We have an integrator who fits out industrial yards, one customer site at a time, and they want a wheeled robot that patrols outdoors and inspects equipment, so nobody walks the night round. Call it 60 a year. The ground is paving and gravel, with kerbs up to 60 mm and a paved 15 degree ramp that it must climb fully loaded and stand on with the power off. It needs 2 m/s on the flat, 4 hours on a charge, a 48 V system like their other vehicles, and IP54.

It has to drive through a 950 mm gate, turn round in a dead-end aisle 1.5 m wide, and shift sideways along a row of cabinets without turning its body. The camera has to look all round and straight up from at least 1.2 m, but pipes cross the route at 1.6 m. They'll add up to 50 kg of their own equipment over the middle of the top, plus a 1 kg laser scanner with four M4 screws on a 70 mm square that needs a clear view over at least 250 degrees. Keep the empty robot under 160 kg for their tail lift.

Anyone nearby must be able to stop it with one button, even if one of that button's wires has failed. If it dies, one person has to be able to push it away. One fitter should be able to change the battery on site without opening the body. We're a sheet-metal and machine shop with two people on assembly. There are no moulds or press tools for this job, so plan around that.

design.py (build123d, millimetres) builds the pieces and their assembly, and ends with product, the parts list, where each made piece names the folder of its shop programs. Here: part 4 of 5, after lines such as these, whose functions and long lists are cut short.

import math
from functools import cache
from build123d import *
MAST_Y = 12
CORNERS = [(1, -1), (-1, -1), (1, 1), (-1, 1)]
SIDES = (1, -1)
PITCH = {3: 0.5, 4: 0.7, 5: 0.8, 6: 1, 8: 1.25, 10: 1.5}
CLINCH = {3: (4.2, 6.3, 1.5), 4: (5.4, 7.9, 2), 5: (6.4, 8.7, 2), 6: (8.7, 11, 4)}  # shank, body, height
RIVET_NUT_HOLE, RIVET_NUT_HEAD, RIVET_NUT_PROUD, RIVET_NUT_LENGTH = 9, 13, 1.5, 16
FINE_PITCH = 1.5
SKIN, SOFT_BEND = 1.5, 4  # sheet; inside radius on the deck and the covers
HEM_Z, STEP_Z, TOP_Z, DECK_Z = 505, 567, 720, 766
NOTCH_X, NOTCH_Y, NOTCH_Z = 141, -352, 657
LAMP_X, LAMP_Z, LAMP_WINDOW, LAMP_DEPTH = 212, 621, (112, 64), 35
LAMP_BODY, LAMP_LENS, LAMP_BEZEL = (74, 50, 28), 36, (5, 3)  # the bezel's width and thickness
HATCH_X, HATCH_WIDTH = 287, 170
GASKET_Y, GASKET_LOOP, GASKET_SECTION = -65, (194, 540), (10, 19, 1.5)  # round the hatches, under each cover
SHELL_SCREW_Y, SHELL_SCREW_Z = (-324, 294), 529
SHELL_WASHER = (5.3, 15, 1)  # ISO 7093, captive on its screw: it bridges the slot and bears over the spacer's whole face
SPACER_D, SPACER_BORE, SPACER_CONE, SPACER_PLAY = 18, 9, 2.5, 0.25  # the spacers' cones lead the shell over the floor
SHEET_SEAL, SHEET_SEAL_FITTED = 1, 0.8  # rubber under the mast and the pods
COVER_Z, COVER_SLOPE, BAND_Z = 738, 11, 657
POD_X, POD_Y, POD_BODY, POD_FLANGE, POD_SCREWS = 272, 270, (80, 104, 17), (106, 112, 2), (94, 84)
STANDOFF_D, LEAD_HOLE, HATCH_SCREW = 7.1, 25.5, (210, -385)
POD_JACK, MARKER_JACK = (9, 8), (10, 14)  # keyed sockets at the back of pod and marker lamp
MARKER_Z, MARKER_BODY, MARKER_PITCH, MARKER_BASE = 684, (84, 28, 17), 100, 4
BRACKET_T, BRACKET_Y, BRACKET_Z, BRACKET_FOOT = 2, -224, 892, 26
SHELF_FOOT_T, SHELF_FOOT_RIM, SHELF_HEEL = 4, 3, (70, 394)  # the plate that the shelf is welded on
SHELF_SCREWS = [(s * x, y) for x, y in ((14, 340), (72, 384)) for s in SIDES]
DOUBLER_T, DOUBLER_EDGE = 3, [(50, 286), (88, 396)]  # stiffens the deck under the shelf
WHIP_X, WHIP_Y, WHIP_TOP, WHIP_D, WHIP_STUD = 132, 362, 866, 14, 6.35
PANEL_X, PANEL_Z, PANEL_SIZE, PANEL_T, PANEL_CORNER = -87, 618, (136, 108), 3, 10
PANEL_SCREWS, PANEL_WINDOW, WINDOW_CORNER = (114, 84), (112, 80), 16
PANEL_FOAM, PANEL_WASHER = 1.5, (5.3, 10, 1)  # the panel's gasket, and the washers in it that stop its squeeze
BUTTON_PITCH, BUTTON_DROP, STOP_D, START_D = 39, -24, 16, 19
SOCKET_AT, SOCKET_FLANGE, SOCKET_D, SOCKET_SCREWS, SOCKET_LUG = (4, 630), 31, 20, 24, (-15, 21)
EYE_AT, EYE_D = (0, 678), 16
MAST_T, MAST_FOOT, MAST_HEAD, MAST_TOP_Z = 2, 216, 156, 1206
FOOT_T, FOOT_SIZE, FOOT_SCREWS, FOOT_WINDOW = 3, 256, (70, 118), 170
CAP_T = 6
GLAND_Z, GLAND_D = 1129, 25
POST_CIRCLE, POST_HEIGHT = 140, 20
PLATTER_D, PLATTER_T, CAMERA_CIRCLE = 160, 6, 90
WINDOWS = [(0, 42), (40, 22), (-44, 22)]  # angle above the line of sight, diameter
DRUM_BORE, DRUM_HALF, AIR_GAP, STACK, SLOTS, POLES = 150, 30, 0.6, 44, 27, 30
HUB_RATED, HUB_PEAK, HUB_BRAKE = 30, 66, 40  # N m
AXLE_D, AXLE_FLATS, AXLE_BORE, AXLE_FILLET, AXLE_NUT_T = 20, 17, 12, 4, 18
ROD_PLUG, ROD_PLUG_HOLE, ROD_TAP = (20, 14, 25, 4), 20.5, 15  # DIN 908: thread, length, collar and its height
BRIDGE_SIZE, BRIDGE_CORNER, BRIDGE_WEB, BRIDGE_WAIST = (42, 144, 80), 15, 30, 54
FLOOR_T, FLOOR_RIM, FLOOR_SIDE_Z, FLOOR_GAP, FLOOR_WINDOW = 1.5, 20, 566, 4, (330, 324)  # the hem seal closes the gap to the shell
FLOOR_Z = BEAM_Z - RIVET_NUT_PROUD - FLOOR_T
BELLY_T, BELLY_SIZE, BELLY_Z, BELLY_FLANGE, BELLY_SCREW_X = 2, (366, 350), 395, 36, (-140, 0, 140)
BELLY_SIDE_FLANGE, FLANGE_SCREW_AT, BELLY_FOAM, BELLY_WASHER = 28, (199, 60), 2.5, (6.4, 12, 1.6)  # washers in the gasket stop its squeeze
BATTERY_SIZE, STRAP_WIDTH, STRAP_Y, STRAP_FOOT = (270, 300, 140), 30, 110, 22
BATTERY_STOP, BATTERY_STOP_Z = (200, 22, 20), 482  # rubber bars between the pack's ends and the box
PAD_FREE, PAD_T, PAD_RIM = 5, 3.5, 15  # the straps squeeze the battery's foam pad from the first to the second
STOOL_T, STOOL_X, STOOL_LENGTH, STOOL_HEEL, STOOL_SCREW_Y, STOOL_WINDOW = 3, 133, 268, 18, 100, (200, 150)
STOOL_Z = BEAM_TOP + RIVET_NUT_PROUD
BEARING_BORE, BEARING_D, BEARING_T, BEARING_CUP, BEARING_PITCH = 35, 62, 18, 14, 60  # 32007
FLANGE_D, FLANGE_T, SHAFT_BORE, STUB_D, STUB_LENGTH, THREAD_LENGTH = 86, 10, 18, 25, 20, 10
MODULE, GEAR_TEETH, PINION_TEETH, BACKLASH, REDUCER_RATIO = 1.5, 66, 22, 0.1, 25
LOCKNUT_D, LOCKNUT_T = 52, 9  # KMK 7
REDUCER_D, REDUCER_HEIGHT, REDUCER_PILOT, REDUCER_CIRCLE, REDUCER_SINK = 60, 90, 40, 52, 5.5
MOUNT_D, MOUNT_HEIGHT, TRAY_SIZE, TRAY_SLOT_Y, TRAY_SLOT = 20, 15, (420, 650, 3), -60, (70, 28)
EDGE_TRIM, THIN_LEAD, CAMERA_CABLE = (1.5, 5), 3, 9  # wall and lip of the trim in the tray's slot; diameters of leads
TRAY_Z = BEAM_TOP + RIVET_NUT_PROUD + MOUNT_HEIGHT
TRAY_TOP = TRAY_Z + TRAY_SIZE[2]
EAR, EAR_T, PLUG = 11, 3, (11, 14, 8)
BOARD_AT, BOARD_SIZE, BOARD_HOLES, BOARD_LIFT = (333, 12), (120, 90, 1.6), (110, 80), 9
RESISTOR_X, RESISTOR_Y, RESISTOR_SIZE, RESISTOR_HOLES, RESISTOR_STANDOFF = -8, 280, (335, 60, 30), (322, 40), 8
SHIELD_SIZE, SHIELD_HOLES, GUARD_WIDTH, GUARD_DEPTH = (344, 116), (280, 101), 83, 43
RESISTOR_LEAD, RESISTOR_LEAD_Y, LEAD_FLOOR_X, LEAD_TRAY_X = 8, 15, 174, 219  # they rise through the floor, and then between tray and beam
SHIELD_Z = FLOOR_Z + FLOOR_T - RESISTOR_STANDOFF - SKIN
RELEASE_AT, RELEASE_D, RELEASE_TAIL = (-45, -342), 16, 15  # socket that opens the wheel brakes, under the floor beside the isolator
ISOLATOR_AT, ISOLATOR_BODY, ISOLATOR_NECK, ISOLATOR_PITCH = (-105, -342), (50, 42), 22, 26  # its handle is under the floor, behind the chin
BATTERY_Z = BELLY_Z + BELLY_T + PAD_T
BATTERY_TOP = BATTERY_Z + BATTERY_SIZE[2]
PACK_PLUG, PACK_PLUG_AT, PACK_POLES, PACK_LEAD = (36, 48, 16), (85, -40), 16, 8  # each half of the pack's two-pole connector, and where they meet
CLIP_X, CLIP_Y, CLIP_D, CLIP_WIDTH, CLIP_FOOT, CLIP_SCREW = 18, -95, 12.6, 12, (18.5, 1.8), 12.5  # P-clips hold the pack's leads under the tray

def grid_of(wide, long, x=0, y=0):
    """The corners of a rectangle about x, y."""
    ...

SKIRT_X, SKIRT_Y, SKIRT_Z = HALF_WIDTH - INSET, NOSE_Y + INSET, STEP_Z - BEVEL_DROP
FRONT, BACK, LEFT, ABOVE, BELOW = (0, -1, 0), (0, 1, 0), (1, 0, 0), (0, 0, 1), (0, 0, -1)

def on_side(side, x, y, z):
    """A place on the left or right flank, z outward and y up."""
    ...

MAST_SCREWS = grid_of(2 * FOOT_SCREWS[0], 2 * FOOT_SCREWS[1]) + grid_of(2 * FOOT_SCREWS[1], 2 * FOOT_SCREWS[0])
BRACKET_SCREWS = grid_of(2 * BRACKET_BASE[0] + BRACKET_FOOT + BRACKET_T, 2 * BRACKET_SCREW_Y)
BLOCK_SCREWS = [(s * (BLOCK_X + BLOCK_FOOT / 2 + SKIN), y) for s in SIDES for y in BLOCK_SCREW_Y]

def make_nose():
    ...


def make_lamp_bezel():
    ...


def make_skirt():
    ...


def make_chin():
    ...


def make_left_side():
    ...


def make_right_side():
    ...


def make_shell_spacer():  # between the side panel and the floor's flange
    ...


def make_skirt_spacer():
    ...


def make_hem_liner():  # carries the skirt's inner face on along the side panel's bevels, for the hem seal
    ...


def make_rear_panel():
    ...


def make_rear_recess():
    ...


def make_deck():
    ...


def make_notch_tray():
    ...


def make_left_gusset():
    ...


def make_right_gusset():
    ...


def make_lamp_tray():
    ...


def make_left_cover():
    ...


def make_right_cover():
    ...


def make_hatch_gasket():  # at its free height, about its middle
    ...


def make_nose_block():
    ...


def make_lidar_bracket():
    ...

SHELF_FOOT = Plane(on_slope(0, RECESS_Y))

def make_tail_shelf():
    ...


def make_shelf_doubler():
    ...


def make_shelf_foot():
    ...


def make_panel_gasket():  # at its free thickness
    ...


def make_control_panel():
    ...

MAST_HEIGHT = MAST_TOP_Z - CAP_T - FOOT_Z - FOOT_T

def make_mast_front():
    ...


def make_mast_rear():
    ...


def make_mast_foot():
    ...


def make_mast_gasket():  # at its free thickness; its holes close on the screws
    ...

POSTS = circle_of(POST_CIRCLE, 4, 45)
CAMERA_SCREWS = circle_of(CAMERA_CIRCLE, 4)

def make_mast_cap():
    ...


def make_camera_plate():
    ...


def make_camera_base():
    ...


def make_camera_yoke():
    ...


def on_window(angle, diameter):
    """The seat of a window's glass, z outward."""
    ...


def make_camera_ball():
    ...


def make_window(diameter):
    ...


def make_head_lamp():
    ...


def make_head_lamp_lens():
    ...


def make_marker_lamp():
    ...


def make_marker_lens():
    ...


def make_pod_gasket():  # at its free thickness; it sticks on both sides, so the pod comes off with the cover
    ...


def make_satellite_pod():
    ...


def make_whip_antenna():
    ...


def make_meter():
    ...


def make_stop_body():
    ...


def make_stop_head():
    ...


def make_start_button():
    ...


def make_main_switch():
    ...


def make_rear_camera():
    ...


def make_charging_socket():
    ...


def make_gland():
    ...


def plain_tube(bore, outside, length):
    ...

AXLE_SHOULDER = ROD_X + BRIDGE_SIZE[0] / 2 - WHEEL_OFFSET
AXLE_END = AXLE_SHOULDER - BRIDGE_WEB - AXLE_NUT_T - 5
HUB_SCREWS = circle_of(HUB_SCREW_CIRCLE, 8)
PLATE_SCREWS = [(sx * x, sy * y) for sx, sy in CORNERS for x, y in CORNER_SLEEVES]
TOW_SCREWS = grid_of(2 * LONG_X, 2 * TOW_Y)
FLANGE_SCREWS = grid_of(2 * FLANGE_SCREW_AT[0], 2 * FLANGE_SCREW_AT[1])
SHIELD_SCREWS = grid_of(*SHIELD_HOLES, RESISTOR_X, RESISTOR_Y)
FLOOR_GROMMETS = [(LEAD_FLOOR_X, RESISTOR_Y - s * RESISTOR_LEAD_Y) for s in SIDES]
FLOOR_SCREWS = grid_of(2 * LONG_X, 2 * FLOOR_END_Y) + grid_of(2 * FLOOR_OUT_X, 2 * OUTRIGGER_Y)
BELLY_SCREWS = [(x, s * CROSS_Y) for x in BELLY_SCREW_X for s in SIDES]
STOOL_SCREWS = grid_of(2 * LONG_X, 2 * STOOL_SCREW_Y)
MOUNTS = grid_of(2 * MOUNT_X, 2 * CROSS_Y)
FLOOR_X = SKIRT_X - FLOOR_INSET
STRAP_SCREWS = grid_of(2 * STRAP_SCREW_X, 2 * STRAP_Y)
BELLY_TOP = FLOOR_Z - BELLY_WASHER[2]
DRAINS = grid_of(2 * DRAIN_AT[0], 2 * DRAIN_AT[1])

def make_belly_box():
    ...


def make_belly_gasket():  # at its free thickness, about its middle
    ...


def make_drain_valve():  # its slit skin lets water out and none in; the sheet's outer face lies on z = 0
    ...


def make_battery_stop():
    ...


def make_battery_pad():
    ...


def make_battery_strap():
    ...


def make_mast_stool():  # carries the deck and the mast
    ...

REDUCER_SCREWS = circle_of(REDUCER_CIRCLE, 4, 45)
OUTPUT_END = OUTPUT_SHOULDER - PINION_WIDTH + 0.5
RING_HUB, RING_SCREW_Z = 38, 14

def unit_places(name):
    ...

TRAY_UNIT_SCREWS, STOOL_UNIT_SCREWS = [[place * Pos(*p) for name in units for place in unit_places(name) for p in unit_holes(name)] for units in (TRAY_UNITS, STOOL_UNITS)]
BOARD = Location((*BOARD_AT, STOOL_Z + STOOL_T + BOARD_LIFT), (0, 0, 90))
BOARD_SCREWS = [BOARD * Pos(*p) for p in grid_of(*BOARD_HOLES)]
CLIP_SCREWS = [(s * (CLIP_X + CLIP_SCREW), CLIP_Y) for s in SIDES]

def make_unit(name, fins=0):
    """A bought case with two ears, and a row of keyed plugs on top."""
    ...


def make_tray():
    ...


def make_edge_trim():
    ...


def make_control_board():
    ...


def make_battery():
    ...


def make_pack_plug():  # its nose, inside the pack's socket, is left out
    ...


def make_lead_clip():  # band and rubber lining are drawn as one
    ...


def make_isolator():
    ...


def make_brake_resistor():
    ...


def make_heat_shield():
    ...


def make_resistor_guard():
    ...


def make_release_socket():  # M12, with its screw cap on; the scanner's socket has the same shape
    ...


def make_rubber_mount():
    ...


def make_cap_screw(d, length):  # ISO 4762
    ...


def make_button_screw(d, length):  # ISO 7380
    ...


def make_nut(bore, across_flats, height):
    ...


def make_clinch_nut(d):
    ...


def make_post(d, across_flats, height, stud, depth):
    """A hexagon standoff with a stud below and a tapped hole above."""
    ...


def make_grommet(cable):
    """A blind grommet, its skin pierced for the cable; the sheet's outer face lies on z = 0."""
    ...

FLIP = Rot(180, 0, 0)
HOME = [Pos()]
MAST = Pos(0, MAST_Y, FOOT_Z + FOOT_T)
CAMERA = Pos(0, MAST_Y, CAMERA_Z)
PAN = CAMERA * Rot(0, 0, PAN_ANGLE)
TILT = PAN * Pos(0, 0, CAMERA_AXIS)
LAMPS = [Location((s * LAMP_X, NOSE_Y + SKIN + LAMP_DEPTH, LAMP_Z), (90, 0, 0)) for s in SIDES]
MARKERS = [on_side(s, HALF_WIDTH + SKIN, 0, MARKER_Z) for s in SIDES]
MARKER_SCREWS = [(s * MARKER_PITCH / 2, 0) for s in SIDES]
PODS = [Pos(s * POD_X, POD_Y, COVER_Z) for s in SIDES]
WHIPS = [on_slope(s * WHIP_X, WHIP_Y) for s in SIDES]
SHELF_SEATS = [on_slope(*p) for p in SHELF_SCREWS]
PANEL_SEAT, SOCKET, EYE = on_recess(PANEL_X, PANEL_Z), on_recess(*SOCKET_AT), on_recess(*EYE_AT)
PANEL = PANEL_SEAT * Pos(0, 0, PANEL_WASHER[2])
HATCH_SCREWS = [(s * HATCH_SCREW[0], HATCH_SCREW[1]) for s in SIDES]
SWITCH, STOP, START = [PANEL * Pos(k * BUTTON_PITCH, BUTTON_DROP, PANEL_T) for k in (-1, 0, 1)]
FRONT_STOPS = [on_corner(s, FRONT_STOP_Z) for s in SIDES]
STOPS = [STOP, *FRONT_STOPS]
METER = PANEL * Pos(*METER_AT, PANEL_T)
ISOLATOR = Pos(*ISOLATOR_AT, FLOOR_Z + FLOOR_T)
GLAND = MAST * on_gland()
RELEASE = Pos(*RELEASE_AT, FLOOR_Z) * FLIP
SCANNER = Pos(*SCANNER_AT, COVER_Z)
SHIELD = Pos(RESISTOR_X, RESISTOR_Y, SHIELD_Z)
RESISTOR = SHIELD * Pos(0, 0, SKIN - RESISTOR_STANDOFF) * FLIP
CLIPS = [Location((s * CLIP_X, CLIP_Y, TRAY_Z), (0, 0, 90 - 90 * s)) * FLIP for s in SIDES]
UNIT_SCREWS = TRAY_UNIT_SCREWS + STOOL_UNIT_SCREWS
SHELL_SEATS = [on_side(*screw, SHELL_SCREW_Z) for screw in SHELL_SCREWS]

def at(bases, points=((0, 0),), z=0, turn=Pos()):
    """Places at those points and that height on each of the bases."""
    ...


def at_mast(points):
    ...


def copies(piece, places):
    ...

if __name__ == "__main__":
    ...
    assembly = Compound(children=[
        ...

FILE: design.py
        *copies(plain_tube(4, STANDOFF_D, RESISTOR_STANDOFF), at(HOME, SHIELD_SCREWS, FLOOR_Z + FLOOR_T, FLIP)),  # Shield standoff
        SHIELD * make_heat_shield(),  # Heat shield-1
        *copies(plain_tube(4, STANDOFF_D, RESISTOR_STANDOFF), at([SHIELD], grid_of(*RESISTOR_HOLES), SKIN, FLIP)),  # Resistor standoff
        RESISTOR * make_brake_resistor(),  # Brake resistor-1
        *copies(make_cap_screw(4, 10), at([RESISTOR], grid_of(*RESISTOR_HOLES), EAR_T)),  # Resistor screw
        SHIELD * Pos(0, 0, -GUARD_DEPTH) * make_resistor_guard(),  # Resistor guard-1
        *copies(make_button_screw(4, 10), at(HOME, SHIELD_SCREWS, SHIELD_Z - SKIN, FLIP)),  # Guard screw
        Pos(*FLOOR_GROMMETS[0], FLOOR_Z) * FLIP * make_grommet(RESISTOR_LEAD),  # Floor grommet-1
        Pos(*FLOOR_GROMMETS[1], FLOOR_Z) * FLIP * make_grommet(THIN_LEAD),  # Switch grommet-1
        RELEASE * make_release_socket(),  # Release socket-1
        RELEASE * Pos(0, 0, -FLOOR_T) * FLIP * make_nut(RELEASE_D, 19, 3),  # Release nut-1
        ISOLATOR * make_isolator(),  # Isolator-1
        ISOLATOR * Pos(0, 0, -FLOOR_T) * FLIP * make_nut(ISOLATOR_NECK, 27, 3),  # Isolator nut-1
        Pos(0, 0, BELLY_Z) * make_belly_box(),  # Belly box-1
        Pos(0, 0, (BELLY_TOP + FLOOR_Z) / 2) * make_belly_gasket(),  # Belly gasket-1
        *copies(plain_tube(*BELLY_WASHER), at(HOME, BELLY_SCREWS + FLANGE_SCREWS, BELLY_TOP)),  # Belly washer
        *copies(make_button_screw(6, 20), at(HOME, BELLY_SCREWS, BELLY_TOP - BELLY_T, FLIP)),  # Belly screw
        *copies(make_button_screw(6, 12), at(HOME, FLANGE_SCREWS, BELLY_TOP - BELLY_T, FLIP)),  # Flange screw
        *copies(make_drain_valve(), at(HOME, DRAINS, BELLY_Z)),  # Drain valve
        *copies(make_battery_stop(), at(HOME, [(0, s * (BELLY_SIZE[1] / 2 - BELLY_T - BATTERY_STOP[1] / 2)) for s in SIDES], BATTERY_STOP_Z)),  # Battery stop
        *copies(make_clinch_nut(5), at(HOME, STRAP_SCREWS, BELLY_Z, FLIP)),  # Strap nut
        Pos(0, 0, BATTERY_Z - PAD_T) * make_battery_pad(),  # Battery pad-1
        Pos(0, 0, BATTERY_Z) * make_battery(),  # Battery-1

        Pos(*PACK_PLUG_AT, BATTERY_TOP) * make_pack_plug(),  # Pack plug-1
        *copies(make_battery_strap(), at(HOME, [(0, s * STRAP_Y) for s in SIDES], BATTERY_Z - PAD_T)),  # Battery strap
        *copies(make_cap_screw(5, 6), at(HOME, STRAP_SCREWS, BATTERY_Z - PAD_T + SKIN)),  # Strap screw
        *copies(make_rubber_mount(), at(HOME, MOUNTS, TRAY_Z - MOUNT_HEIGHT)),  # Tray mount
        Pos(0, 0, TRAY_Z) * make_tray(),  # Tray-1
        Pos(0, TRAY_SLOT_Y, TRAY_Z) * make_edge_trim(),  # Edge trim-1
        *copies(make_clinch_nut(5), at(HOME, CLIP_SCREWS, TRAY_TOP)),  # Clip nut
        *copies(make_lead_clip(), CLIPS),  # Lead clip
        *copies(make_button_screw(5, 8), at(CLIPS, [(CLIP_SCREW, 0)], CLIP_FOOT[1])),  # Clip screw
        *copies(make_clinch_nut(4), at(UNIT_SCREWS, z=-TRAY_SIZE[2], turn=FLIP)),  # Unit nut
        *copies(make_cap_screw(6, 10), at(HOME, MOUNTS, TRAY_TOP)),  # Tray screw
        *copies(make_unit("Traction driver", 5), unit_places("Traction driver")),  # Traction driver
        *copies(make_unit("Steering driver", 5), unit_places("Steering driver")),  # Steering driver
        *copies(make_unit("Computer", 6), unit_places("Computer")),  # Computer
        *copies(make_unit("Router"), unit_places("Router")),  # Router
        *copies(make_unit("Inertial unit"), unit_places("Inertial unit")),  # Inertial unit
        *copies(make_unit("Converter 24V", 3), unit_places("Converter 24V")),  # Converter 24V
        *copies(make_unit("Converter 12V", 3), unit_places("Converter 12V")),  # Converter 12V
        *copies(make_unit("Main fuse"), unit_places("Main fuse")),  # Main fuse
        *copies(make_unit("Contactor"), unit_places("Contactor")),  # Contactor
        *copies(make_unit("Precharge resistor"), unit_places("Precharge resistor")),  # Precharge resistor
        *copies(make_unit("Precharge relay"), unit_places("Precharge relay")),  # Precharge relay
        *copies(make_unit("Safety relay"), unit_places("Safety relay")),  # Safety relay
        *copies(make_unit("Charge diode"), unit_places("Charge diode")),  # Charge diode
        *copies(make_unit("Fuse block"), unit_places("Fuse block")),  # Fuse block
        *copies(make_unit("Brake chopper", 3), unit_places("Brake chopper")),  # Brake chopper
        *copies(make_cap_screw(4, 8), at(UNIT_SCREWS, z=EAR_T)),  # Unit screw
        *copies(plain_tube(3, CLINCH[3][0], STOOL_T + BOARD_LIFT), at(BOARD_SCREWS, z=-STOOL_T - BOARD_LIFT)),  # Board post
        BOARD * make_control_board(),  # Control board-1
        *copies(make_cap_screw(3, 6), at(BOARD_SCREWS, z=BOARD_SIZE[2])),  # Board screw
        Pos(0, MAST_Y, STOOL_Z) * make_mast_stool(),  # Mast stool-1
        *copies(make_clinch_nut(6), at(HOME, at_mast(MAST_SCREWS), DECK_Z - SKIN - STOOL_T, FLIP)),  # Stool nut
        *copies(make_button_screw(6, 16), at(HOME, at_mast(STOOL_SCREWS), STOOL_Z + STOOL_T)),  # Stool screw
        Pos() * make_deck(),  # Deck-1
        Pos() * make_notch_tray(),  # Notch tray-1
        Pos() * make_nose(),  # Nose-1
        Pos() * make_left_side(),  # Left side-1
        Pos() * make_right_side(),  # Right side-1
        Pos() * make_left_gusset(),  # Left gusset-1
        Pos() * make_right_gusset(),  # Right gusset-1
        Pos() * make_rear_recess(),  # Rear recess-1
        Pos() * make_rear_panel(),  # Rear panel-1
        Pos() * make_skirt(),  # Skirt-1
        Pos() * make_chin(),  # Chin-1
        *copies(make_lamp_tray(), LAMPS),  # Lamp tray
        *copies(make_lamp_bezel(), at(LAMPS, z=LAMP_DEPTH + SKIN)),  # Lamp bezel
        *copies(make_hem_liner(), [Plane.YZ.offset(s * (SKIRT_X - SKIN / 2) - SKIN / 2).location for s in SIDES]),  # Hem liner
        *copies(make_skirt_spacer(), [on_side(s, FLOOR_X + SPACER_PLAY, SHELL_SCREW_Y[0], SHELL_SCREW_Z) for s in SIDES]),  # Skirt spacer
        *copies(make_shell_spacer(), [on_side(s, FLOOR_X + SPACER_PLAY, SHELL_SCREW_Y[1], SHELL_SCREW_Z) for s in SIDES]),  # Shell spacer
        *copies(plain_tube(*SHELL_WASHER), SHELL_SEATS[::2]),  # Front shell washer
        *copies(plain_tube(*SHELL_WASHER), SHELL_SEATS[1::2]),  # Rear shell washer
        *copies(make_button_screw(5, 12), at(SHELL_SEATS[::2], z=SHELL_WASHER[2])),  # Front shell screw
        *copies(make_button_screw(5, 20), at(SHELL_SEATS[1::2], z=SHELL_WASHER[2])),  # Rear shell screw
        *copies(make_head_lamp(), at(LAMPS, z=SKIN)),  # Head lamp
        *copies(make_head_lamp_lens(), at(LAMPS, z=SKIN + LAMP_BODY[2] - 8)),  # Head lamp lens
        *copies(make_nut(10, 14, 4), at(LAMPS, turn=FLIP)),  # Lamp nut
        *copies(make_whip_antenna(), WHIPS),  # Whip antenna
        *copies(make_nut(WHIP_STUD, 8, 2), at(WHIPS, z=-SKIN, turn=FLIP)),  # Whip nut
        Pos() * make_tail_shelf(),  # Tail shelf-1
        SHELF_FOOT.location * make_shelf_foot(),  # Shelf foot-1
        *copies(make_clinch_nut(4), at(SHELF_SEATS, z=SHELF_FOOT_T)),  # Shelf nut
        SHELF_FOOT.offset(-SKIN - DOUBLER_T).location * make_shelf_doubler(),  # Shelf doubler-1
        *copies(make_button_screw(4, 12), at(SHELF_SEATS, z=-SKIN - DOUBLER_T, turn=FLIP)),  # Shelf screw
        PANEL * make_control_panel(),  # Control panel-1
        *copies(make_clinch_nut(4), at([PANEL_SEAT], grid_of(*PANEL_SCREWS), -SKIN, FLIP)),  # Panel nut
        PANEL_SEAT * make_panel_gasket(),  # Panel gasket-1
        *copies(plain_tube(*PANEL_WASHER), at([PANEL_SEAT], grid_of(*PANEL_SCREWS))),  # Panel washer
        *copies(make_button_screw(4, 8), at([PANEL], grid_of(*PANEL_SCREWS), PANEL_T)),  # Panel screw
        METER * make_meter(),  # Meter-1
        *copies(make_stop_body(), STOPS),  # Stop button
        *copies(make_stop_head(), STOPS),  # Stop head
        *copies(make_nut(STOP_D, 19, 2.5), at([STOP], z=-PANEL_T, turn=FLIP) + at(FRONT_STOPS, z=-SKIN, turn=FLIP)),  # Stop nut
        START * make_start_button(),  # Start button-1
        SWITCH * make_main_switch(),  # Main switch-1
        *copies(make_nut(START_D, 22, 2.5), at([START, SWITCH], z=-PANEL_T, turn=FLIP)),  # Button nut
        SOCKET * make_charging_socket(),  # Charging socket-1
        *copies(make_clinch_nut(3), at([SOCKET], grid_of(SOCKET_SCREWS, SOCKET_SCREWS), -SKIN, FLIP)),  # Socket nut
        *copies(make_button_screw(3, 8), at([SOCKET], grid_of(SOCKET_SCREWS, SOCKET_SCREWS), 3)),  # Socket screw
        EYE * make_rear_camera(),  # Rear camera-1
        EYE * Pos(0, 0, -SKIN) * FLIP * make_nut(EYE_D, 19, 2.5),  # Rear camera nut-1
        SCANNER * make_release_socket(),  # Scanner socket-1
        SCANNER * Pos(0, 0, -SKIN) * FLIP * make_nut(RELEASE_D, 19, 3),  # Scanner nut-1
        *copies(make_hatch_gasket(), at(HOME, [(s * HATCH_X, GASKET_Y) for s in SIDES], (TOP_Z + COVER_Z - SKIN) / 2)),  # Hatch gasket
        Pos() * make_left_cover(),  # Left cover-1
        Pos() * make_right_cover(),  # Right cover-1
        *copies(plain_tube(4, STANDOFF_D, COVER_Z - TOP_Z), at(PODS, grid_of(*POD_SCREWS), TOP_Z - COVER_Z - SKIN)),  # Pod standoff
        *copies(plain_tube(4, STANDOFF_D, COVER_Z - TOP_Z), at(HOME, HATCH_SCREWS, TOP_Z - SKIN)),  # Hatch standoff
        *copies(make_button_screw(4, 12), at(HOME, HATCH_SCREWS, COVER_Z)),  # Hatch screw
        *copies(make_grommet(THIN_LEAD), at(PODS, z=TOP_Z - COVER_Z)),  # Pod grommet
        *copies(make_grommet(MARKER_JACK[0]), at(MARKERS, z=-SKIN)),  # Marker grommet
        Pos(0, MAST_Y, DECK_Z) * make_grommet(CAMERA_CABLE),  # Mast grommet-1
        *copies(make_pod_gasket(), PODS),  # Pod gasket
        *copies(make_satellite_pod(), at(PODS, z=SHEET_SEAL_FITTED)),  # Satellite pod
        *copies(make_button_screw(4, 12), at(PODS, grid_of(*POD_SCREWS), SHEET_SEAL_FITTED + POD_FLANGE[2])),  # Pod screw
        *copies(make_clinch_nut(4), at(MARKERS, MARKER_SCREWS, -2 * SKIN, FLIP)),  # Marker nut
        *copies(make_marker_lamp(), MARKERS),  # Marker lamp
        *copies(make_marker_lens(), at(MARKERS, z=MARKER_BASE)),  # Marker lens
        *copies(make_button_screw(4, 10), at(MARKERS, MARKER_SCREWS, MARKER_BASE)),  # Marker screw
        Pos() * make_nose_block(),  # Nose block-1
        *copies(make_clinch_nut(4), at(HOME, BLOCK_SCREWS, NOTCH_Z - SKIN, FLIP)),  # Block nut
        *copies(make_button_screw(4, 6), at(HOME, BLOCK_SCREWS, NOTCH_Z + SKIN)),  # Block screw
        Pos(0, BRACKET_Y, DECK_Z) * make_lidar_bracket(),  # Lidar bracket-1
        *copies(make_clinch_nut(5), at([Pos(0, BRACKET_Y)], BRACKET_SCREWS, DECK_Z - SKIN, FLIP)),  # Bracket nut
        *copies(make_button_screw(5, 8), at([Pos(0, BRACKET_Y)], BRACKET_SCREWS, DECK_Z + BRACKET_T)),  # Bracket screw
        Pos(0, MAST_Y, DECK_Z) * make_mast_gasket(),  # Mast gasket-1
        MAST * Pos(0, 0, -FOOT_T) * make_mast_foot(),  # Mast foot-1
        MAST * make_mast_front(),  # Mast front-1
        MAST * make_mast_rear(),  # Mast rear-1
        MAST * Pos(0, 0, MAST_HEIGHT) * make_mast_cap(),  # Mast cap-1
        *copies(make_cap_screw(6, 16), at([MAST], MAST_SCREWS)),  # Mast screw
        GLAND * make_gland(),  # Gland-1
        GLAND * Pos(0, 0, -MAST_T) * FLIP * make_nut(GLAND_D, 30, 3.5),  # Gland nut-1
        *copies(make_post(5, 10, POST_HEIGHT, CAP_T, 10), at([MAST], POSTS, MAST_HEIGHT + CAP_T)),  # Camera post
        CAMERA * Pos(0, 0, -PLATTER_T) * make_camera_plate(),  # Camera plate-1
        *copies(make_button_screw(5, 12), at([CAMERA], POSTS)),  # Post screw
        *copies(make_button_screw(6, 16), at([CAMERA], CAMERA_SCREWS, -PLATTER_T, FLIP)),  # Camera screw
        CAMERA * make_camera_base(),  # Camera base-1
        PAN * make_camera_yoke(),  # Camera yoke-1
        TILT * make_camera_ball(),  # Camera ball-1
        TILT * on_window(*WINDOWS[0]) * make_window(WINDOWS[0][1]),  # Lens window-1
        *copies(make_window(WINDOWS[1][1]), [TILT * on_window(*window) for window in WINDOWS[1:]]),  # Lamp window
    ])

    COUNT = {}  # copies of each piece that has several
    for piece, number in [
        (("Long beam", "Cross beam", "Battery strap", "Traction driver", "Steering driver", "Lamp tray", "Shell spacer", "Front shell screw", "Rear shell screw", "Head lamp", "Head lamp lens",
          "Lamp nut", "Whip antenna", "Whip nut", "Button nut", "Satellite pod", "Marker lamp", "Lamp window", "Hatch gasket", "Hatch standoff", "Hatch screw", "Pod grommet", "Marker grommet",
          "Marker lens", "Pod gasket", "Lamp bezel", "Hem liner", "Skirt spacer", "Battery stop", "Front shell washer", "Rear shell washer", "Clip nut", "Lead clip", "Clip screw"), 2),
        (("Shelf nut", "Shelf screw"), len(SHELF_SCREWS)), (("Stop button", "Stop head", "Stop nut"), len(STOPS)),
        (("Outrigger", "Corner plate", "Floor nut", "Strap nut", "Strap screw", "Tray mount", "Tray screw", "Board post", "Board screw", "Stool screw", "Panel nut", "Panel screw", "Socket nut",
          "Socket screw", "Marker nut", "Marker screw", "Block nut", "Block screw", "Bracket nut", "Bracket screw", "Camera post", "Post screw", "Camera screw",
          "Panel washer", "Splash ring", "Tow screw", "Flange nut", "Flange screw", "Drain valve", "Resistor standoff", "Resistor screw", "Shield standoff", "Guard screw", "Wear ring"), 4),
        (("Plate screw",), len(PLATE_SCREWS)), (("Frame sleeve",), len(PLATE_SCREWS + TOW_SCREWS)), (("Belly washer",), len(BELLY_SCREWS + FLANGE_SCREWS)),
        (("Belly screw",), len(BELLY_SCREWS)), (("Lower rivet nut",), len(FLOOR_SCREWS + BELLY_SCREWS)), (("Unit screw", "Unit nut"), len(UNIT_SCREWS)),
        (("Upper rivet nut", "Floor screw", "Cover dowel", "Stool nut", "Mast screw", "Pod standoff", "Pod screw"), 8),
    ]:
        COUNT.update(dict.fromkeys(piece, number))
    AT_CORNER = {"Housing screw": 6, "Crown screw": 6, "Hub screw": 8, "Inner hub screw": 8, "Frame sleeve": 3, "Cover screw": 4, "Reducer screw": 4, **dict.fromkeys(
        ("Cover dowel", "Taper cup", "Taper cone", "Reader screw", "Pinch screw", "Keeper screw", "Fork rod", "Fork tube", "Lower bush", "Bush spacer", "Upper bush", "Wiper", "Bump ring",
         "Fork spring", "Guide post", "Rebound ring", "Tie washer", "Tie bolt", "Rod seal", "Back-up ring", "Post washer", "Piston ring", "Piston cap", "Rod plug", "Cross bolt",
         "Hub bearing inner", "Hub bearing outer"), 2)}

    def every(*pieces):
        """All copies of those pieces."""
        return [f"{piece}-{n + 1}" for piece in pieces for n in range(COUNT.get(piece, 1))]

    def of(k, *pieces):
        """The copies of those pieces at corner k."""
        return [f"{piece}-{k * AT_CORNER.get(piece, 1) + n + 1}" for piece in pieces for n in range(AT_CORNER.get(piece, 1))]

    def on_tray(piece):
        return every(piece)[:len(TRAY_UNIT_SCREWS)]

    def on_stool(piece):
        return every(piece)[len(TRAY_UNIT_SCREWS):]

    def spot(place, *point):
        return [round(v, 3) for v in (place * Pos(*point)).position]

    def way(place, *direction):
        return [round(v, 6) for v in (place * Pos(*direction)).position - place.position]

    def put(names, source=None, travel=40):
        return {"put": names, "from": list(source), "travel": travel} if source else {"put": names}

    def pairs(names, hosts, how):
        """Each copy joined to its host; several copies share a host in turn."""
        return [[name, hosts[n * len(hosts) // len(names)], how] for n, name in enumerate(names)]

    def female(d, start, end, pitch=None):
        return {"male": False, "d": d, "pitch": pitch or PITCH[d], "from": list(start), "to": list(end)}

    def male(d, start, end, pitch=None):
        return {**female(d, start, end, pitch), "male": True}

    def made(material, finish, *pieces):
        return {piece: {"folder": piece.lower().replace(" ", "_"), "material": material, "finish": finish} for piece in pieces}

    def bought(name, material, finish, grams, *threads):
        return {"bought": name, "material": material, "finish": finish, "grams": grams, **({"threads": list(threads)} if threads else {})}

    def standard(name, *pieces):
        return {piece: {"bought": name, "finish": "stainless steel"} for piece in pieces}

    def thin_nut(d, pitch, height, grams):
        return bought(f"hex lock nut M{d}x{pitch}, {height} high", "brass", "nickel-plated", grams, female(d, (0, 0, 0), (0, 0, height), pitch))

    def panel_thread(d):
        return male(d, (0, 0, 0), (0, 0, -12), 1)

    WHITE, BLACK, MATT, ANODISED = "#e4e7ea paint", "#101114 gloss paint", "#1b1c1f paint", "#17181a anodised"
    HUB = f"hub servo motor 48 V 400 W, {HUB_RATED} N m, 130 rpm, with 8 inch drop-centre rim, encoder and 24 V spring brake of {HUB_BRAKE} N m, IP65"
    COUPLING, MARKER = "overmoulded motor coupling 16 mm, keyed, 3 x 40 A peak and 9 signal pins, IP67", "LED marker lamp 24 V 1 W, clear, with keyed socket, IP67"
    GEARMOTOR = f"servo motor 48 V 150 W with encoder on a right-angle planetary gearbox, size {REDUCER_D}, {REDUCER_RATIO} to 1"
    PTZ = "vehicle pan-tilt camera 12 V 15 W with two geared stepper motors and slip ring, IP66"
    TAPER, TYRE = "taper roller bearing 32007, 35 x 62 x 18", "knobby pneumatic tyre 4.00-8 with inner tube, 390 x 95, 230 kg"
    ENCODER, E_STOP, HEAD_LAMP = "absolute magnetic encoder ring and reader 58, bore 25, 5 V", "emergency stop button 16 mm, 25 mm head, twist release, 2 NC", "LED head lamp 24 V 10 W, IP67"
    RIVET_NUT = bought("flat-head rivet nut M6 for walls of 1.5 to 4", "zinc steel", "zinc steel", 4.6, female(6, (0, 0, -4), (0, 0, RIVET_NUT_PROUD - RIVET_NUT_LENGTH)))
    GROMMET = {**bought("rubber grommet, blind, for a 20 mm hole, 20 x 15, 1.5 mm panel", "rubber", "black rubber", 2.1), "flexible": True}
    PACK = "lithium battery pack 48 V 30 Ah, 80 A, in a sealed case with protection board, thermistors, 100 A fuse and keyed finger-safe two-pole connector for 16 mm2"
    WIDE_WASHER = bought("large or penny washer ISO7093 M5, 15 x 1, stainless steel", "stainless steel", "stainless steel", 1.2)
    BUSH = bought("wrapped composite bush 25 x 28 x 25", "mild steel strip with sintered bronze and PTFE lining", "tin-plated steel", 23)

    pieces = {
        **made("structural steel S355", MATT, "Long beam", "Cross beam", "Outrigger", "Frame sleeve"),
        **made("aluminium 5052-H32", WHITE, "Deck", "Notch tray", "Nose", "Left side", "Right side", "Left gusset", "Right gusset", "Rear recess", "Rear panel", "Skirt", "Chin", "Lamp tray",
               "Lamp bezel", "Hem liner", "Shelf doubler"),
        **made("aluminium 6061-T6", WHITE, "Shell spacer", "Skirt spacer"),
        **made("steel DC01", BLACK, "Lidar bracket"),
        **made("steel DC01", MATT, "Battery strap"),
        **made("aluminium 5052-H32", BLACK, "Left cover", "Right cover", "Nose block", "Control panel", "Camera plate", "Mast front", "Mast rear", "Mast foot", "Mast cap",
               "Tail shelf", "Shelf foot"),
        **made("aluminium 5052-H32", MATT, "Floor", "Belly box", "Cable keeper"),
        **made("aluminium 5052-H32", "aluminium", "Tray", "Mast stool", "Heat shield"),
        **made("aluminium 5052-H32", ANODISED, "Resistor guard", "Wear ring"),
        **made("aluminium 6061-T6", ANODISED, "Crown", "Fork tube", "Axle bridge", "Bearing housing"),
        **made("aluminium 6061-T6", "aluminium", "Corner plate", "Gear cover", "Bush spacer"),
        **made("alloy steel 42CrMo4", "blackened steel", "Steering gear", "Steering pinion"),
        **made("alloy steel 42CrMo4", "nickel-plated", "Steering shaft"),
        **made("alloy steel 42CrMo4", "steel", "Guide post"),  # it stands in oil
        **made("brass C360", "brass", "Piston ring", "Piston cap"),
        **made("alloy steel 42CrMo4", "chrome", "Fork rod"),
        **made("spring steel", "blackened steel", "Fork spring"),
        **made("rubber EPDM", "black rubber", "Splash ring", "Mast gasket", "Pod gasket"),
        **made("foam", "black rubber", "Battery pad", "Panel gasket", "Belly gasket"),  # closed-cell EPDM
        **made("FR4", "green", "Control board"),
        "Hub axle": bought(HUB, "steel", "steel", 440, male(AXLE_D, (0, 0, AXLE_SHOULDER - BRIDGE_WEB), (0, 0, AXLE_END), FINE_PITCH)),
        "Hub stator": bought(HUB, "electrical steel", "dark grey steel", 2300),
        "Hub winding": bought(HUB, "copper", "copper", 930),
        "Hub brake": bought(HUB, "steel", "zinc steel", 800),
        "Hub sensor board": bought(HUB, "FR4", "green plastic", 40),
        "Hub bearing inner": bought(HUB, "bearing steel", "ground steel", 30),
        "Hub bearing outer": bought(HUB, "bearing steel", "ground steel", 50),
        "Hub seal": bought("rotary shaft seal 25 x 47 x 7, type A, nbr", "rubber NBR", "black rubber", 12),
        "Hub magnets": bought(HUB, "neodymium", "nickel-plated", 480),
        "Hub drum": bought(HUB, "steel", "steel", 730),
        "Hub rim": bought(HUB, "aluminium", BLACK, 1530, *[female(5, (*p, s * DRUM_HALF), (*p, s * (DRUM_HALF - 12))) for s in SIDES for p in HUB_SCREWS]),
        "Hub inner cover": bought(HUB, "aluminium", BLACK, 440),
        "Hub outer cover": bought(HUB, "aluminium", BLACK, 410),
        "Hub cap": bought(HUB, "aluminium", "#c4cad2 paint", 90),
        "Tyre": bought(TYRE, "rubber", "black rubber", 1900),
        "Inner tube": {**bought(TYRE, "butyl rubber", "black rubber", 330), "flexible": True},
        "Steering reducer": bought(GEARMOTOR, "aluminium", "aluminium", 1200, *[female(5, (*p, 0), (*p, 11)) for p in REDUCER_SCREWS]),
        "Steering servo": bought(GEARMOTOR, "aluminium", "black paint", 850),
        "Reducer output": bought(GEARMOTOR, "steel", "ground steel", 80, female(5, (0, 0, OUTPUT_END), (0, 0, OUTPUT_END + 13))),
        "Taper cup": bought(TAPER, "bearing steel 100Cr6", "ground steel", 72),
        "Taper cone": bought(TAPER, "bearing steel 100Cr6", "ground steel", 148),
        "Steering seal": bought("rotary shaft seal 45 x 62 x 8, type A, nbr", "rubber NBR", "black rubber", 20),
        "V-ring": bought("V-ring seal VA-85, NBR, for shafts of 83 to 88, 9 wide as fitted", "rubber NBR", "black rubber", 14),
        "Locknut": bought("shaft nut KMK 7 with locking insert, M35x1.5", "steel", "zinc steel", 65, female(BEARING_BORE, (0, 0, 0), (0, 0, LOCKNUT_T), FINE_PITCH)),
        "Gear key": bought("feather key 10 x 8 x 20 to DIN 6885, round ends", "steel C45", "steel", 11),
        "Pinion key": bought("feather key 5 x 5 x 16 to DIN 6885, round ends", "steel C45", "steel", 3),
        "Pinion washer": bought("shaft end washer 5.3 x 20 x 2", "steel", "zinc steel", 4.6),
        "Encoder ring": bought(ENCODER, "stainless steel", "stainless steel", 150, female(4, (RING_HUB / 2, 0, RING_SCREW_Z), (STUB_D / 2, 0, RING_SCREW_Z))),
        "Encoder reader": bought(ENCODER, "aluminium", "blue paint", 40),
        "Lower bush": BUSH, "Upper bush": BUSH,
        "Wiper": bought("steel-cased rod wiper 25 x 33 x 5/7", "rubber NBR", "black rubber", 4),
        "Rod seal": bought("fork oil seal 25 x 33 x 5, NBR u-cup", "rubber NBR", "black rubber", 1.8),
        "Back-up ring": {**bought("back-up ring 25 x 33 x 1.5, acetal, scarf-cut", "acetal (POM)", "white plastic", 0.8), "flexible": True},
        "Post washer": bought("large or penny washer ISO7093 M8, 24 x 2, zinc steel", "zinc steel", "zinc steel", 6.2),
        "Front shell washer": {**WIDE_WASHER, "finish": WHITE}, "Rear shell washer": WIDE_WASHER,
        "Tie washer": bought("bonded seal M8, 8.7 x 14 x 1, nitrile, 400 bar", "steel", "zinc steel", 0.55),
        "Rod plug": bought("screw plug DIN908 M20x1.5, steel, hexagon socket 10", "steel", "zinc steel", 42, male(ROD_PLUG[0], (0, 0, -2.25), (0, 0, -ROD_PLUG[1]), FINE_PITCH)),
        "Bump ring": bought("polyurethane tube 19 x 26.5, cut 28 long", "rubber", "yellow rubber", 9),
        "Cable grommet": bought("slit EPDM sealing insert 22 x 16 for a 10 mm cable", "rubber EPDM", "black rubber", 5.5),
        "Cable bush": bought("slit nylon cable bush for an 18 mm hole, bore 12", "PA6", "black plastic", 2.5),
        "Motor plug": bought(f"plug of an {COUPLING}", "TPE", "black rubber", 9), "Leg socket": bought(f"socket of an {COUPLING}", "TPE", "black rubber", 9),
        "Hem seal": bought("self-adhesive EPDM sponge strip 8 x 6 with a sliding skin, by the metre", "foam", "black rubber", 30),
        "Drain valve": bought("snap-in one-way drain valve for a 12 mm hole in 2 mm sheet", "rubber EPDM", "black rubber", 0.7),
        "Battery stop": bought("EPDM bar 22 x 20, cut 200 long", "rubber EPDM", "black rubber", 105),
        "Pod grommet": GROMMET, "Marker grommet": GROMMET, "Mast grommet": GROMMET, "Floor grommet": GROMMET, "Switch grommet": GROMMET,
        "Edge trim": {**bought("rubber edge trim for sheet of 3 mm, by the metre", "rubber EPDM", "black rubber", 5), "flexible": True},
        "Hatch gasket": bought("self-adhesive hollow EPDM sealing strip 10 x 19, by the metre", "rubber EPDM", "black rubber", 127),
        "Rebound ring": bought("polyurethane buffer ring 11.5 x 15 x 12", "rubber", "yellow rubber", 1),
        "Lower rivet nut": RIVET_NUT, "Upper rivet nut": RIVET_NUT,
        "Battery": bought(PACK, "aluminium", "blue paint", 11000), "Pack plug": bought(PACK, "PC", "grey plastic", 40),
        "Lead clip": bought("cushioned steel loop clamp for a lead of 8 mm, 12 wide, for an M5 screw", "zinc steel", "zinc steel", 5.8),
        "Tray mount": bought("rubber buffer mount 20 x 15 M6, stud 12 mm and tapped hole", "zinc steel and rubber", "black rubber", 18, male(6, (0, 0, 0), (0, 0, -12)), female(6, (0, 0, MOUNT_HEIGHT), (0, 0, MOUNT_HEIGHT - 8))),
        "Traction driver": bought("dual hub servo driver 48 V, 2 x 40 A peak, CAN, with 24 V logic supply, safe torque off and brake feed-through", "aluminium", "black paint", 480),
        "Steering driver": bought("dual servo driver 48 V, 2 x 12 A peak, CAN, with 24 V logic supply, safe torque off and encoder inputs", "aluminium", "dark grey paint", 420),
        "Computer": bought("fanless industrial computer 12 V 25 W", "aluminium", "aluminium", 950),
        "Router": bought("4G router and radio with RTK satellite receiver and three powered ports for cameras and laser scanner, 12 V 6 W", "aluminium", "black paint", 230),
        "Inertial unit": bought("inertial measuring unit 5 V, USB", "aluminium", "orange paint", 60),
        "Converter 24V": bought("DC-DC converter 48 V to 24 V 10 A, with remote on input", "aluminium", "aluminium", 290),
        "Converter 12V": bought("DC-DC converter 48 V to 12 V 10 A, with remote on input", "aluminium", "aluminium", 290),
        "Main fuse": bought("fuse holder with 80 A 80 V fuse", "PA6", "black plastic", 110),
        "Isolator": bought("battery isolator switch 100 A 80 V", "PA6", "black plastic", 160, male(ISOLATOR_NECK, (0, 0, 0), (0, 0, -8), 1)),
        "Contactor": bought("DC contactor 100 A 80 V with mirror contact, coil 24 V 5 W", "PA6", "grey plastic", 330),
        "Precharge resistor": bought("precharge resistor 47 ohm 50 W", "aluminium", "gold paint", 45),
        "Precharge relay": bought("DC relay 10 A 80 V, coil 24 V 1 W", "PA6", "black plastic", 50),
        "Safety relay": bought("safety relay 24 V 2 W, two channels with cross-fault detection, monitored reset and contactor feedback, 4 NO 6 A, PL e", "PA6", "yellow plastic", 190),
        "Charge diode": bought("ideal diode module 80 V 20 A, with keyed plugs", "aluminium", "aluminium", 45),
        "Fuse block": bought("fuse block 80 V 100 A, switched and steady ways, with minus bar", "PA6", "black plastic", 260),
        "Brake chopper": bought("brake chopper 56 V 40 A for an outside resistor", "aluminium", "aluminium", 300),
        "Brake resistor": bought("aluminium-housed brake resistor 1.5 ohm 600 W, 3 kW for 10 s, with thermal switch 150 C, normally closed, on a lead of its own, IP65", "aluminium", "black paint", 950),
        "Release socket": bought("circular connector M12 A, 4 pins, panel, front mount, 4 A, with screw cap, IP67", "brass", "nickel-plated", 26, male(RELEASE_D, (0, 0, 0), (0, 0, -RELEASE_TAIL), FINE_PITCH)),
        "Camera post": bought("hexagon standoff M5 x 20, male-female, blackened stainless", "stainless steel 304", "blackened steel", 13, male(5, (0, 0, 0), (0, 0, -CAP_T)), female(5, (0, 0, POST_HEIGHT), (0, 0, POST_HEIGHT - 10))),
        "Head lamp": bought(HEAD_LAMP, "aluminium", "black paint", 150, male(10, (0, 0, 0), (0, 0, -10), 1)),
        "Head lamp lens": bought(HEAD_LAMP, "glass", "#3a3f4a gloss plastic", 18),
        "Marker lamp": bought(MARKER, "PC", "black plastic", 15), "Marker lens": bought(MARKER, "PC", "#d8d8dc plastic", 20),
        "Satellite pod": bought("GNSS antenna 5 V, low profile, with SMA socket, IP67", "ASA", "black plastic", 140),
        "Whip antenna": bought("hinged whip antenna with SMA bulkhead", "TPE", "black plastic", 24, male(WHIP_STUD, (0, 0, 0), (0, 0, -9), 0.706)),
        "Whip nut": bought("SMA nut 1/4-36", "brass", "gold-plated", 0.5, female(WHIP_STUD, (0, 0, 0), (0, 0, 2), 0.706)),
        "Meter": bought("four-digit panel display 3.3 V, serial", "ABS", "#2a2226 plastic", 25),
        "Stop button": bought(E_STOP, "PA6", "stainless steel", 10, panel_thread(STOP_D)),
        "Stop head": bought(E_STOP, "PA6", "red plastic", 6),
        "Start button": bought("stainless push button 19 mm with keyed plug, momentary, 5 A, IP65", "stainless steel", "stainless steel", 20, panel_thread(START_D)),
        "Main switch": bought("selector switch 19 mm with keyed plug, two positions, 5 A, IP65", "PA6", "black plastic", 22, panel_thread(START_D)),
        "Charging socket": bought("flanged charging socket 58 V 20 A, two power and two pilot contacts, with cap, IP67", "PA6", "black plastic", 30),
        "Rear camera": bought("rear view camera 12 V 1 W, M16, IP67", "aluminium", "black paint", 18, panel_thread(EYE_D)),
        "Gland": bought("brass cable gland M25 x 1.5 for cables of 9 to 16 mm, IP68", "brass", "nickel-plated", 73, male(GLAND_D, (0, 0, 0), (0, 0, -8), FINE_PITCH)),
        "Lamp nut": thin_nut(10, 1, 4, 3.1), "Stop nut": thin_nut(STOP_D, 1, 2.5, 2.4), "Button nut": thin_nut(START_D, 1, 2.5, 2.9),
        "Isolator nut": thin_nut(ISOLATOR_NECK, 1, 3, 6.4), "Rear camera nut": thin_nut(EYE_D, 1, 2.5, 2.4), "Gland nut": thin_nut(GLAND_D, FINE_PITCH, 3.5, 8.6),
        "Release nut": thin_nut(RELEASE_D, FINE_PITCH, 3, 2.8), "Scanner nut": thin_nut(RELEASE_D, FINE_PITCH, 3, 2.8),
        "Scanner socket": bought("circular connector M12 Y, 8 pins for Ethernet and 12 V supply, panel, front mount, with screw cap, IP67", "brass", "nickel-plated", 26, male(RELEASE_D, (0, 0, 0), (0, 0, -RELEASE_TAIL), FINE_PITCH)),
        "Camera base": bought(PTZ, "aluminium", "#b9bfbe paint", 700, *[female(6, (*p, 0), (*p, 14)) for p in CAMERA_SCREWS]),
        "Camera yoke": bought(PTZ, "aluminium", "#b9bfbe paint", 900),
        "Camera ball": bought(PTZ, "aluminium", "#b0b7ba paint", 750),
        "Lens window": bought(PTZ, "glass", "#0c0d10 gloss plastic", 6),
        "Lamp window": bought(PTZ, "glass", "#1c2430 gloss plastic", 2),
        # Every screw, the rod plugs and the axle nuts go in with medium thread locker, which also seals those that pass through the shell or into a fork
        **standard("ISO4762 M10x35", "Plate screw"), **standard("ISO4762 M8x35", "Pinch screw"), **standard("ISO4762 M8x30", "Crown screw", "Housing screw"), **standard("ISO4762 M8x25", "Tie bolt"),
        **standard("ISO4762 M8x16", "Cross bolt"), **standard("ISO4762 M6x25", "Cover screw"), **standard("ISO4762 M6x16", "Mast screw"), **standard("ISO4762 M6x10", "Tray screw"),
        **standard("ISO4762 M5x12", "Stop screw", "Reducer screw", "Pinion screw"), **standard("ISO4762 M5x6", "Strap screw"), **standard("ISO4762 M4x10", "Resistor screw"),
        **standard("ISO4762 M4x8", "Unit screw"), **standard("ISO4762 M3x25", "Reader screw"), **standard("ISO4762 M3x6", "Board screw"), **standard("ISO4026 M4x6", "Ring screw"),
        **standard("ISO7380 M10x20", "Tow screw"), **standard("ISO7380 M6x20", "Belly screw"), **standard("ISO7380 M6x16", "Floor screw", "Stool screw", "Camera screw"),
        **standard("ISO7380 M6x12", "Flange screw"), **standard("ISO7380 M5x20", "Rear shell screw"), **standard("ISO7380 M5x16", "Hub screw", "Inner hub screw"),
        **standard("ISO7380 M5x12", "Post screw", "Front shell screw"), **standard("ISO7380 M5x8", "Bracket screw", "Clip screw"),
        **standard("ISO7380 M4x12", "Pod screw", "Hatch screw", "Shelf screw"),
        **standard("ISO7380 M4x10", "Keeper screw", "Marker screw", "Guard screw"), **standard("ISO7380 M4x8", "Panel screw"), **standard("ISO7380 M4x6", "Block screw"), **standard("ISO7380 M3x8", "Socket screw"),
        **standard("ISO7089 M5", "Panel washer"), **standard("ISO7089 M6", "Belly washer"), **standard("ISO7089 M20", "Axle washer"), **standard("ISO4032 M20x1.5", "Axle nut"),
        **standard("ISO2338 5x16", "Cover dowel", "Crown dowel"),
        **standard("CLINCH M3", "Socket nut"), **standard("CLINCH M4", "Panel nut", "Marker nut", "Block nut", "Unit nut", "Shelf nut"), **standard("CLINCH M5", "Floor nut", "Strap nut", "Bracket nut", "Clip nut"),
        **standard("CLINCH M6", "Stool nut", "Flange nut"), **standard("STANDOFF M4x18", "Pod standoff", "Hatch standoff"), **standard("STANDOFF M4x8", "Shield standoff", "Resistor standoff"),
        **standard("STANDOFF M3x12", "Board post"),
    }

    FLANKS = ["Left side-1", "Right side-1"]
    SEAMS = [("Deck-1", "Notch tray-1"), ("Notch tray-1", "Nose-1"), ("Deck-1", "Rear recess-1"), ("Rear recess-1", "Rear panel-1"), ("Nose-1", "Skirt-1"), ("Nose-1", "Chin-1"), ("Skirt-1", "Chin-1"),
             ("Left gusset-1", "Deck-1"), ("Right gusset-1", "Deck-1"), ("Left gusset-1", "Left side-1"), ("Right gusset-1", "Right side-1"),
             *[(flank, panel) for flank in FLANKS for panel in ("Deck-1", "Notch tray-1", "Nose-1", "Rear recess-1", "Rear panel-1", "Skirt-1")],
             *[(half, end) for half in ("Mast front-1", "Mast rear-1") for end in ("Mast foot-1", "Mast cap-1")], ("Mast front-1", "Mast rear-1"), ("Tail shelf-1", "Shelf foot-1"), ("Shelf doubler-1", "Deck-1")]

    joins = [
        *[[a, b, "weld"] for a, b in SEAMS],  # TIG, ground flush. The corners within one folded piece are welded shut too, but drawn open
        *pairs(every("Lamp tray", "Lamp bezel"), ["Nose-1"], "weld"), *pairs(every("Shell spacer"), FLANKS, "weld"), *pairs(every("Hem liner"), FLANKS, "weld"),
        *pairs(every("Skirt spacer"), ["Skirt-1"], "weld"),
        *[[cross, long, "weld"] for cross in every("Cross beam") for long in every("Long beam")],  # MAG; the frame is welded face down on a flat jig plate, screwed to it by its sleeves
        *pairs(every("Frame sleeve")[len(PLATE_SCREWS):], every("Long beam"), "weld"),
        *pairs(every("Lower rivet nut")[:4], every("Long beam"), "crimp"), *pairs(every("Upper rivet nut")[4:], every("Long beam"), "crimp"),
        *[[nut, f"Outrigger-{CORNERS.index((math.copysign(1, x), math.copysign(1, y))) + 1}", "crimp"] for nut, (x, y) in zip(every("Lower rivet nut")[4:8], FLOOR_SCREWS[4:])],
        *[[nut, f"Cross beam-{n % 2 + 1}", "crimp"] for n, nut in enumerate(every("Lower rivet nut")[8:] + every("Upper rivet nut")[:4])],
        *[join for nuts, host in (("Floor nut", "Floor-1"), ("Strap nut", "Belly box-1"), ("Stool nut", "Mast stool-1"), ("Panel nut", "Rear recess-1"), ("Socket nut", "Rear recess-1"),
                                  ("Block nut", "Notch tray-1"), ("Bracket nut", "Deck-1"), ("Board post", "Mast stool-1"), ("Flange nut", "Floor-1"),
                                  ("Shield standoff", "Floor-1"), ("Resistor standoff", "Heat shield-1"), ("Clip nut", "Tray-1"), ("Shelf nut", "Shelf foot-1"))
          for join in pairs(every(nuts), [host], "press")],
        *pairs(on_tray("Unit nut"), ["Tray-1"], "press"), *pairs(on_stool("Unit nut"), ["Mast stool-1"], "press"),
        *pairs(every("Pod standoff"), FLANKS, "press"), *pairs(every("Hatch standoff"), FLANKS, "press"), *pairs(every("Marker nut"), FLANKS, "press"),
        *pairs(every("Pod grommet"), FLANKS, "snap"), *pairs(every("Marker grommet"), FLANKS, "snap"), ["Mast grommet-1", "Deck-1", "snap"], ["Edge trim-1", "Tray-1", "snap"],
        ["Meter-1", "Control panel-1", "glue"], ["Battery pad-1", "Belly box-1", "glue"], *pairs(every("Hatch gasket"), FLANKS, "glue"),
        *pairs(every("Splash ring", "Wear ring"), ["Floor-1"], "glue"), ["Panel gasket-1", "Rear recess-1", "glue"], ["Hem seal-1", "Floor-1", "glue"], ["Belly gasket-1", "Belly box-1", "glue"],
        *pairs(every("Battery stop"), ["Belly box-1"], "glue"), *pairs(every("Drain valve"), ["Belly box-1"], "snap"), *pairs(every("Floor grommet", "Switch grommet"), ["Floor-1"], "snap"),
        ["Mast gasket-1", "Deck-1", "glue"], *pairs(every("Pod gasket"), ["Left cover-1", "Right cover-1"], "glue"), *pairs(every("Satellite pod"), every("Pod gasket"), "glue"),
    ]
    bodies, joints, stops, couples, springs, drives = {"chassis": []}, [], [], [], [], []
    order = [put(["Long beam-1"]), put(every("Cross beam"), (-1, 0, 0)), put(["Long beam-2"], (-1, 0, 0)), put(every("Outrigger"), BELOW, 80), put(every("Frame sleeve"), BELOW, 70),
             put(every("Lower rivet nut"), BELOW), put(every("Upper rivet nut"), ABOVE), put(every("Corner plate"), ABOVE), put(every("Plate screw"), ABOVE), put(every("Cover dowel"), ABOVE)]
    legs_on, wheels_on = [], []
    FIXED_IN_HUB = ("Hub axle", "Hub stator", "Hub winding", "Hub brake", "Hub sensor board", "Hub bearing inner")
    TURNING_IN_HUB = ("Hub rim", "Hub drum", "Hub magnets", "Hub inner cover", "Hub outer cover", "Hub cap", "Hub bearing outer")
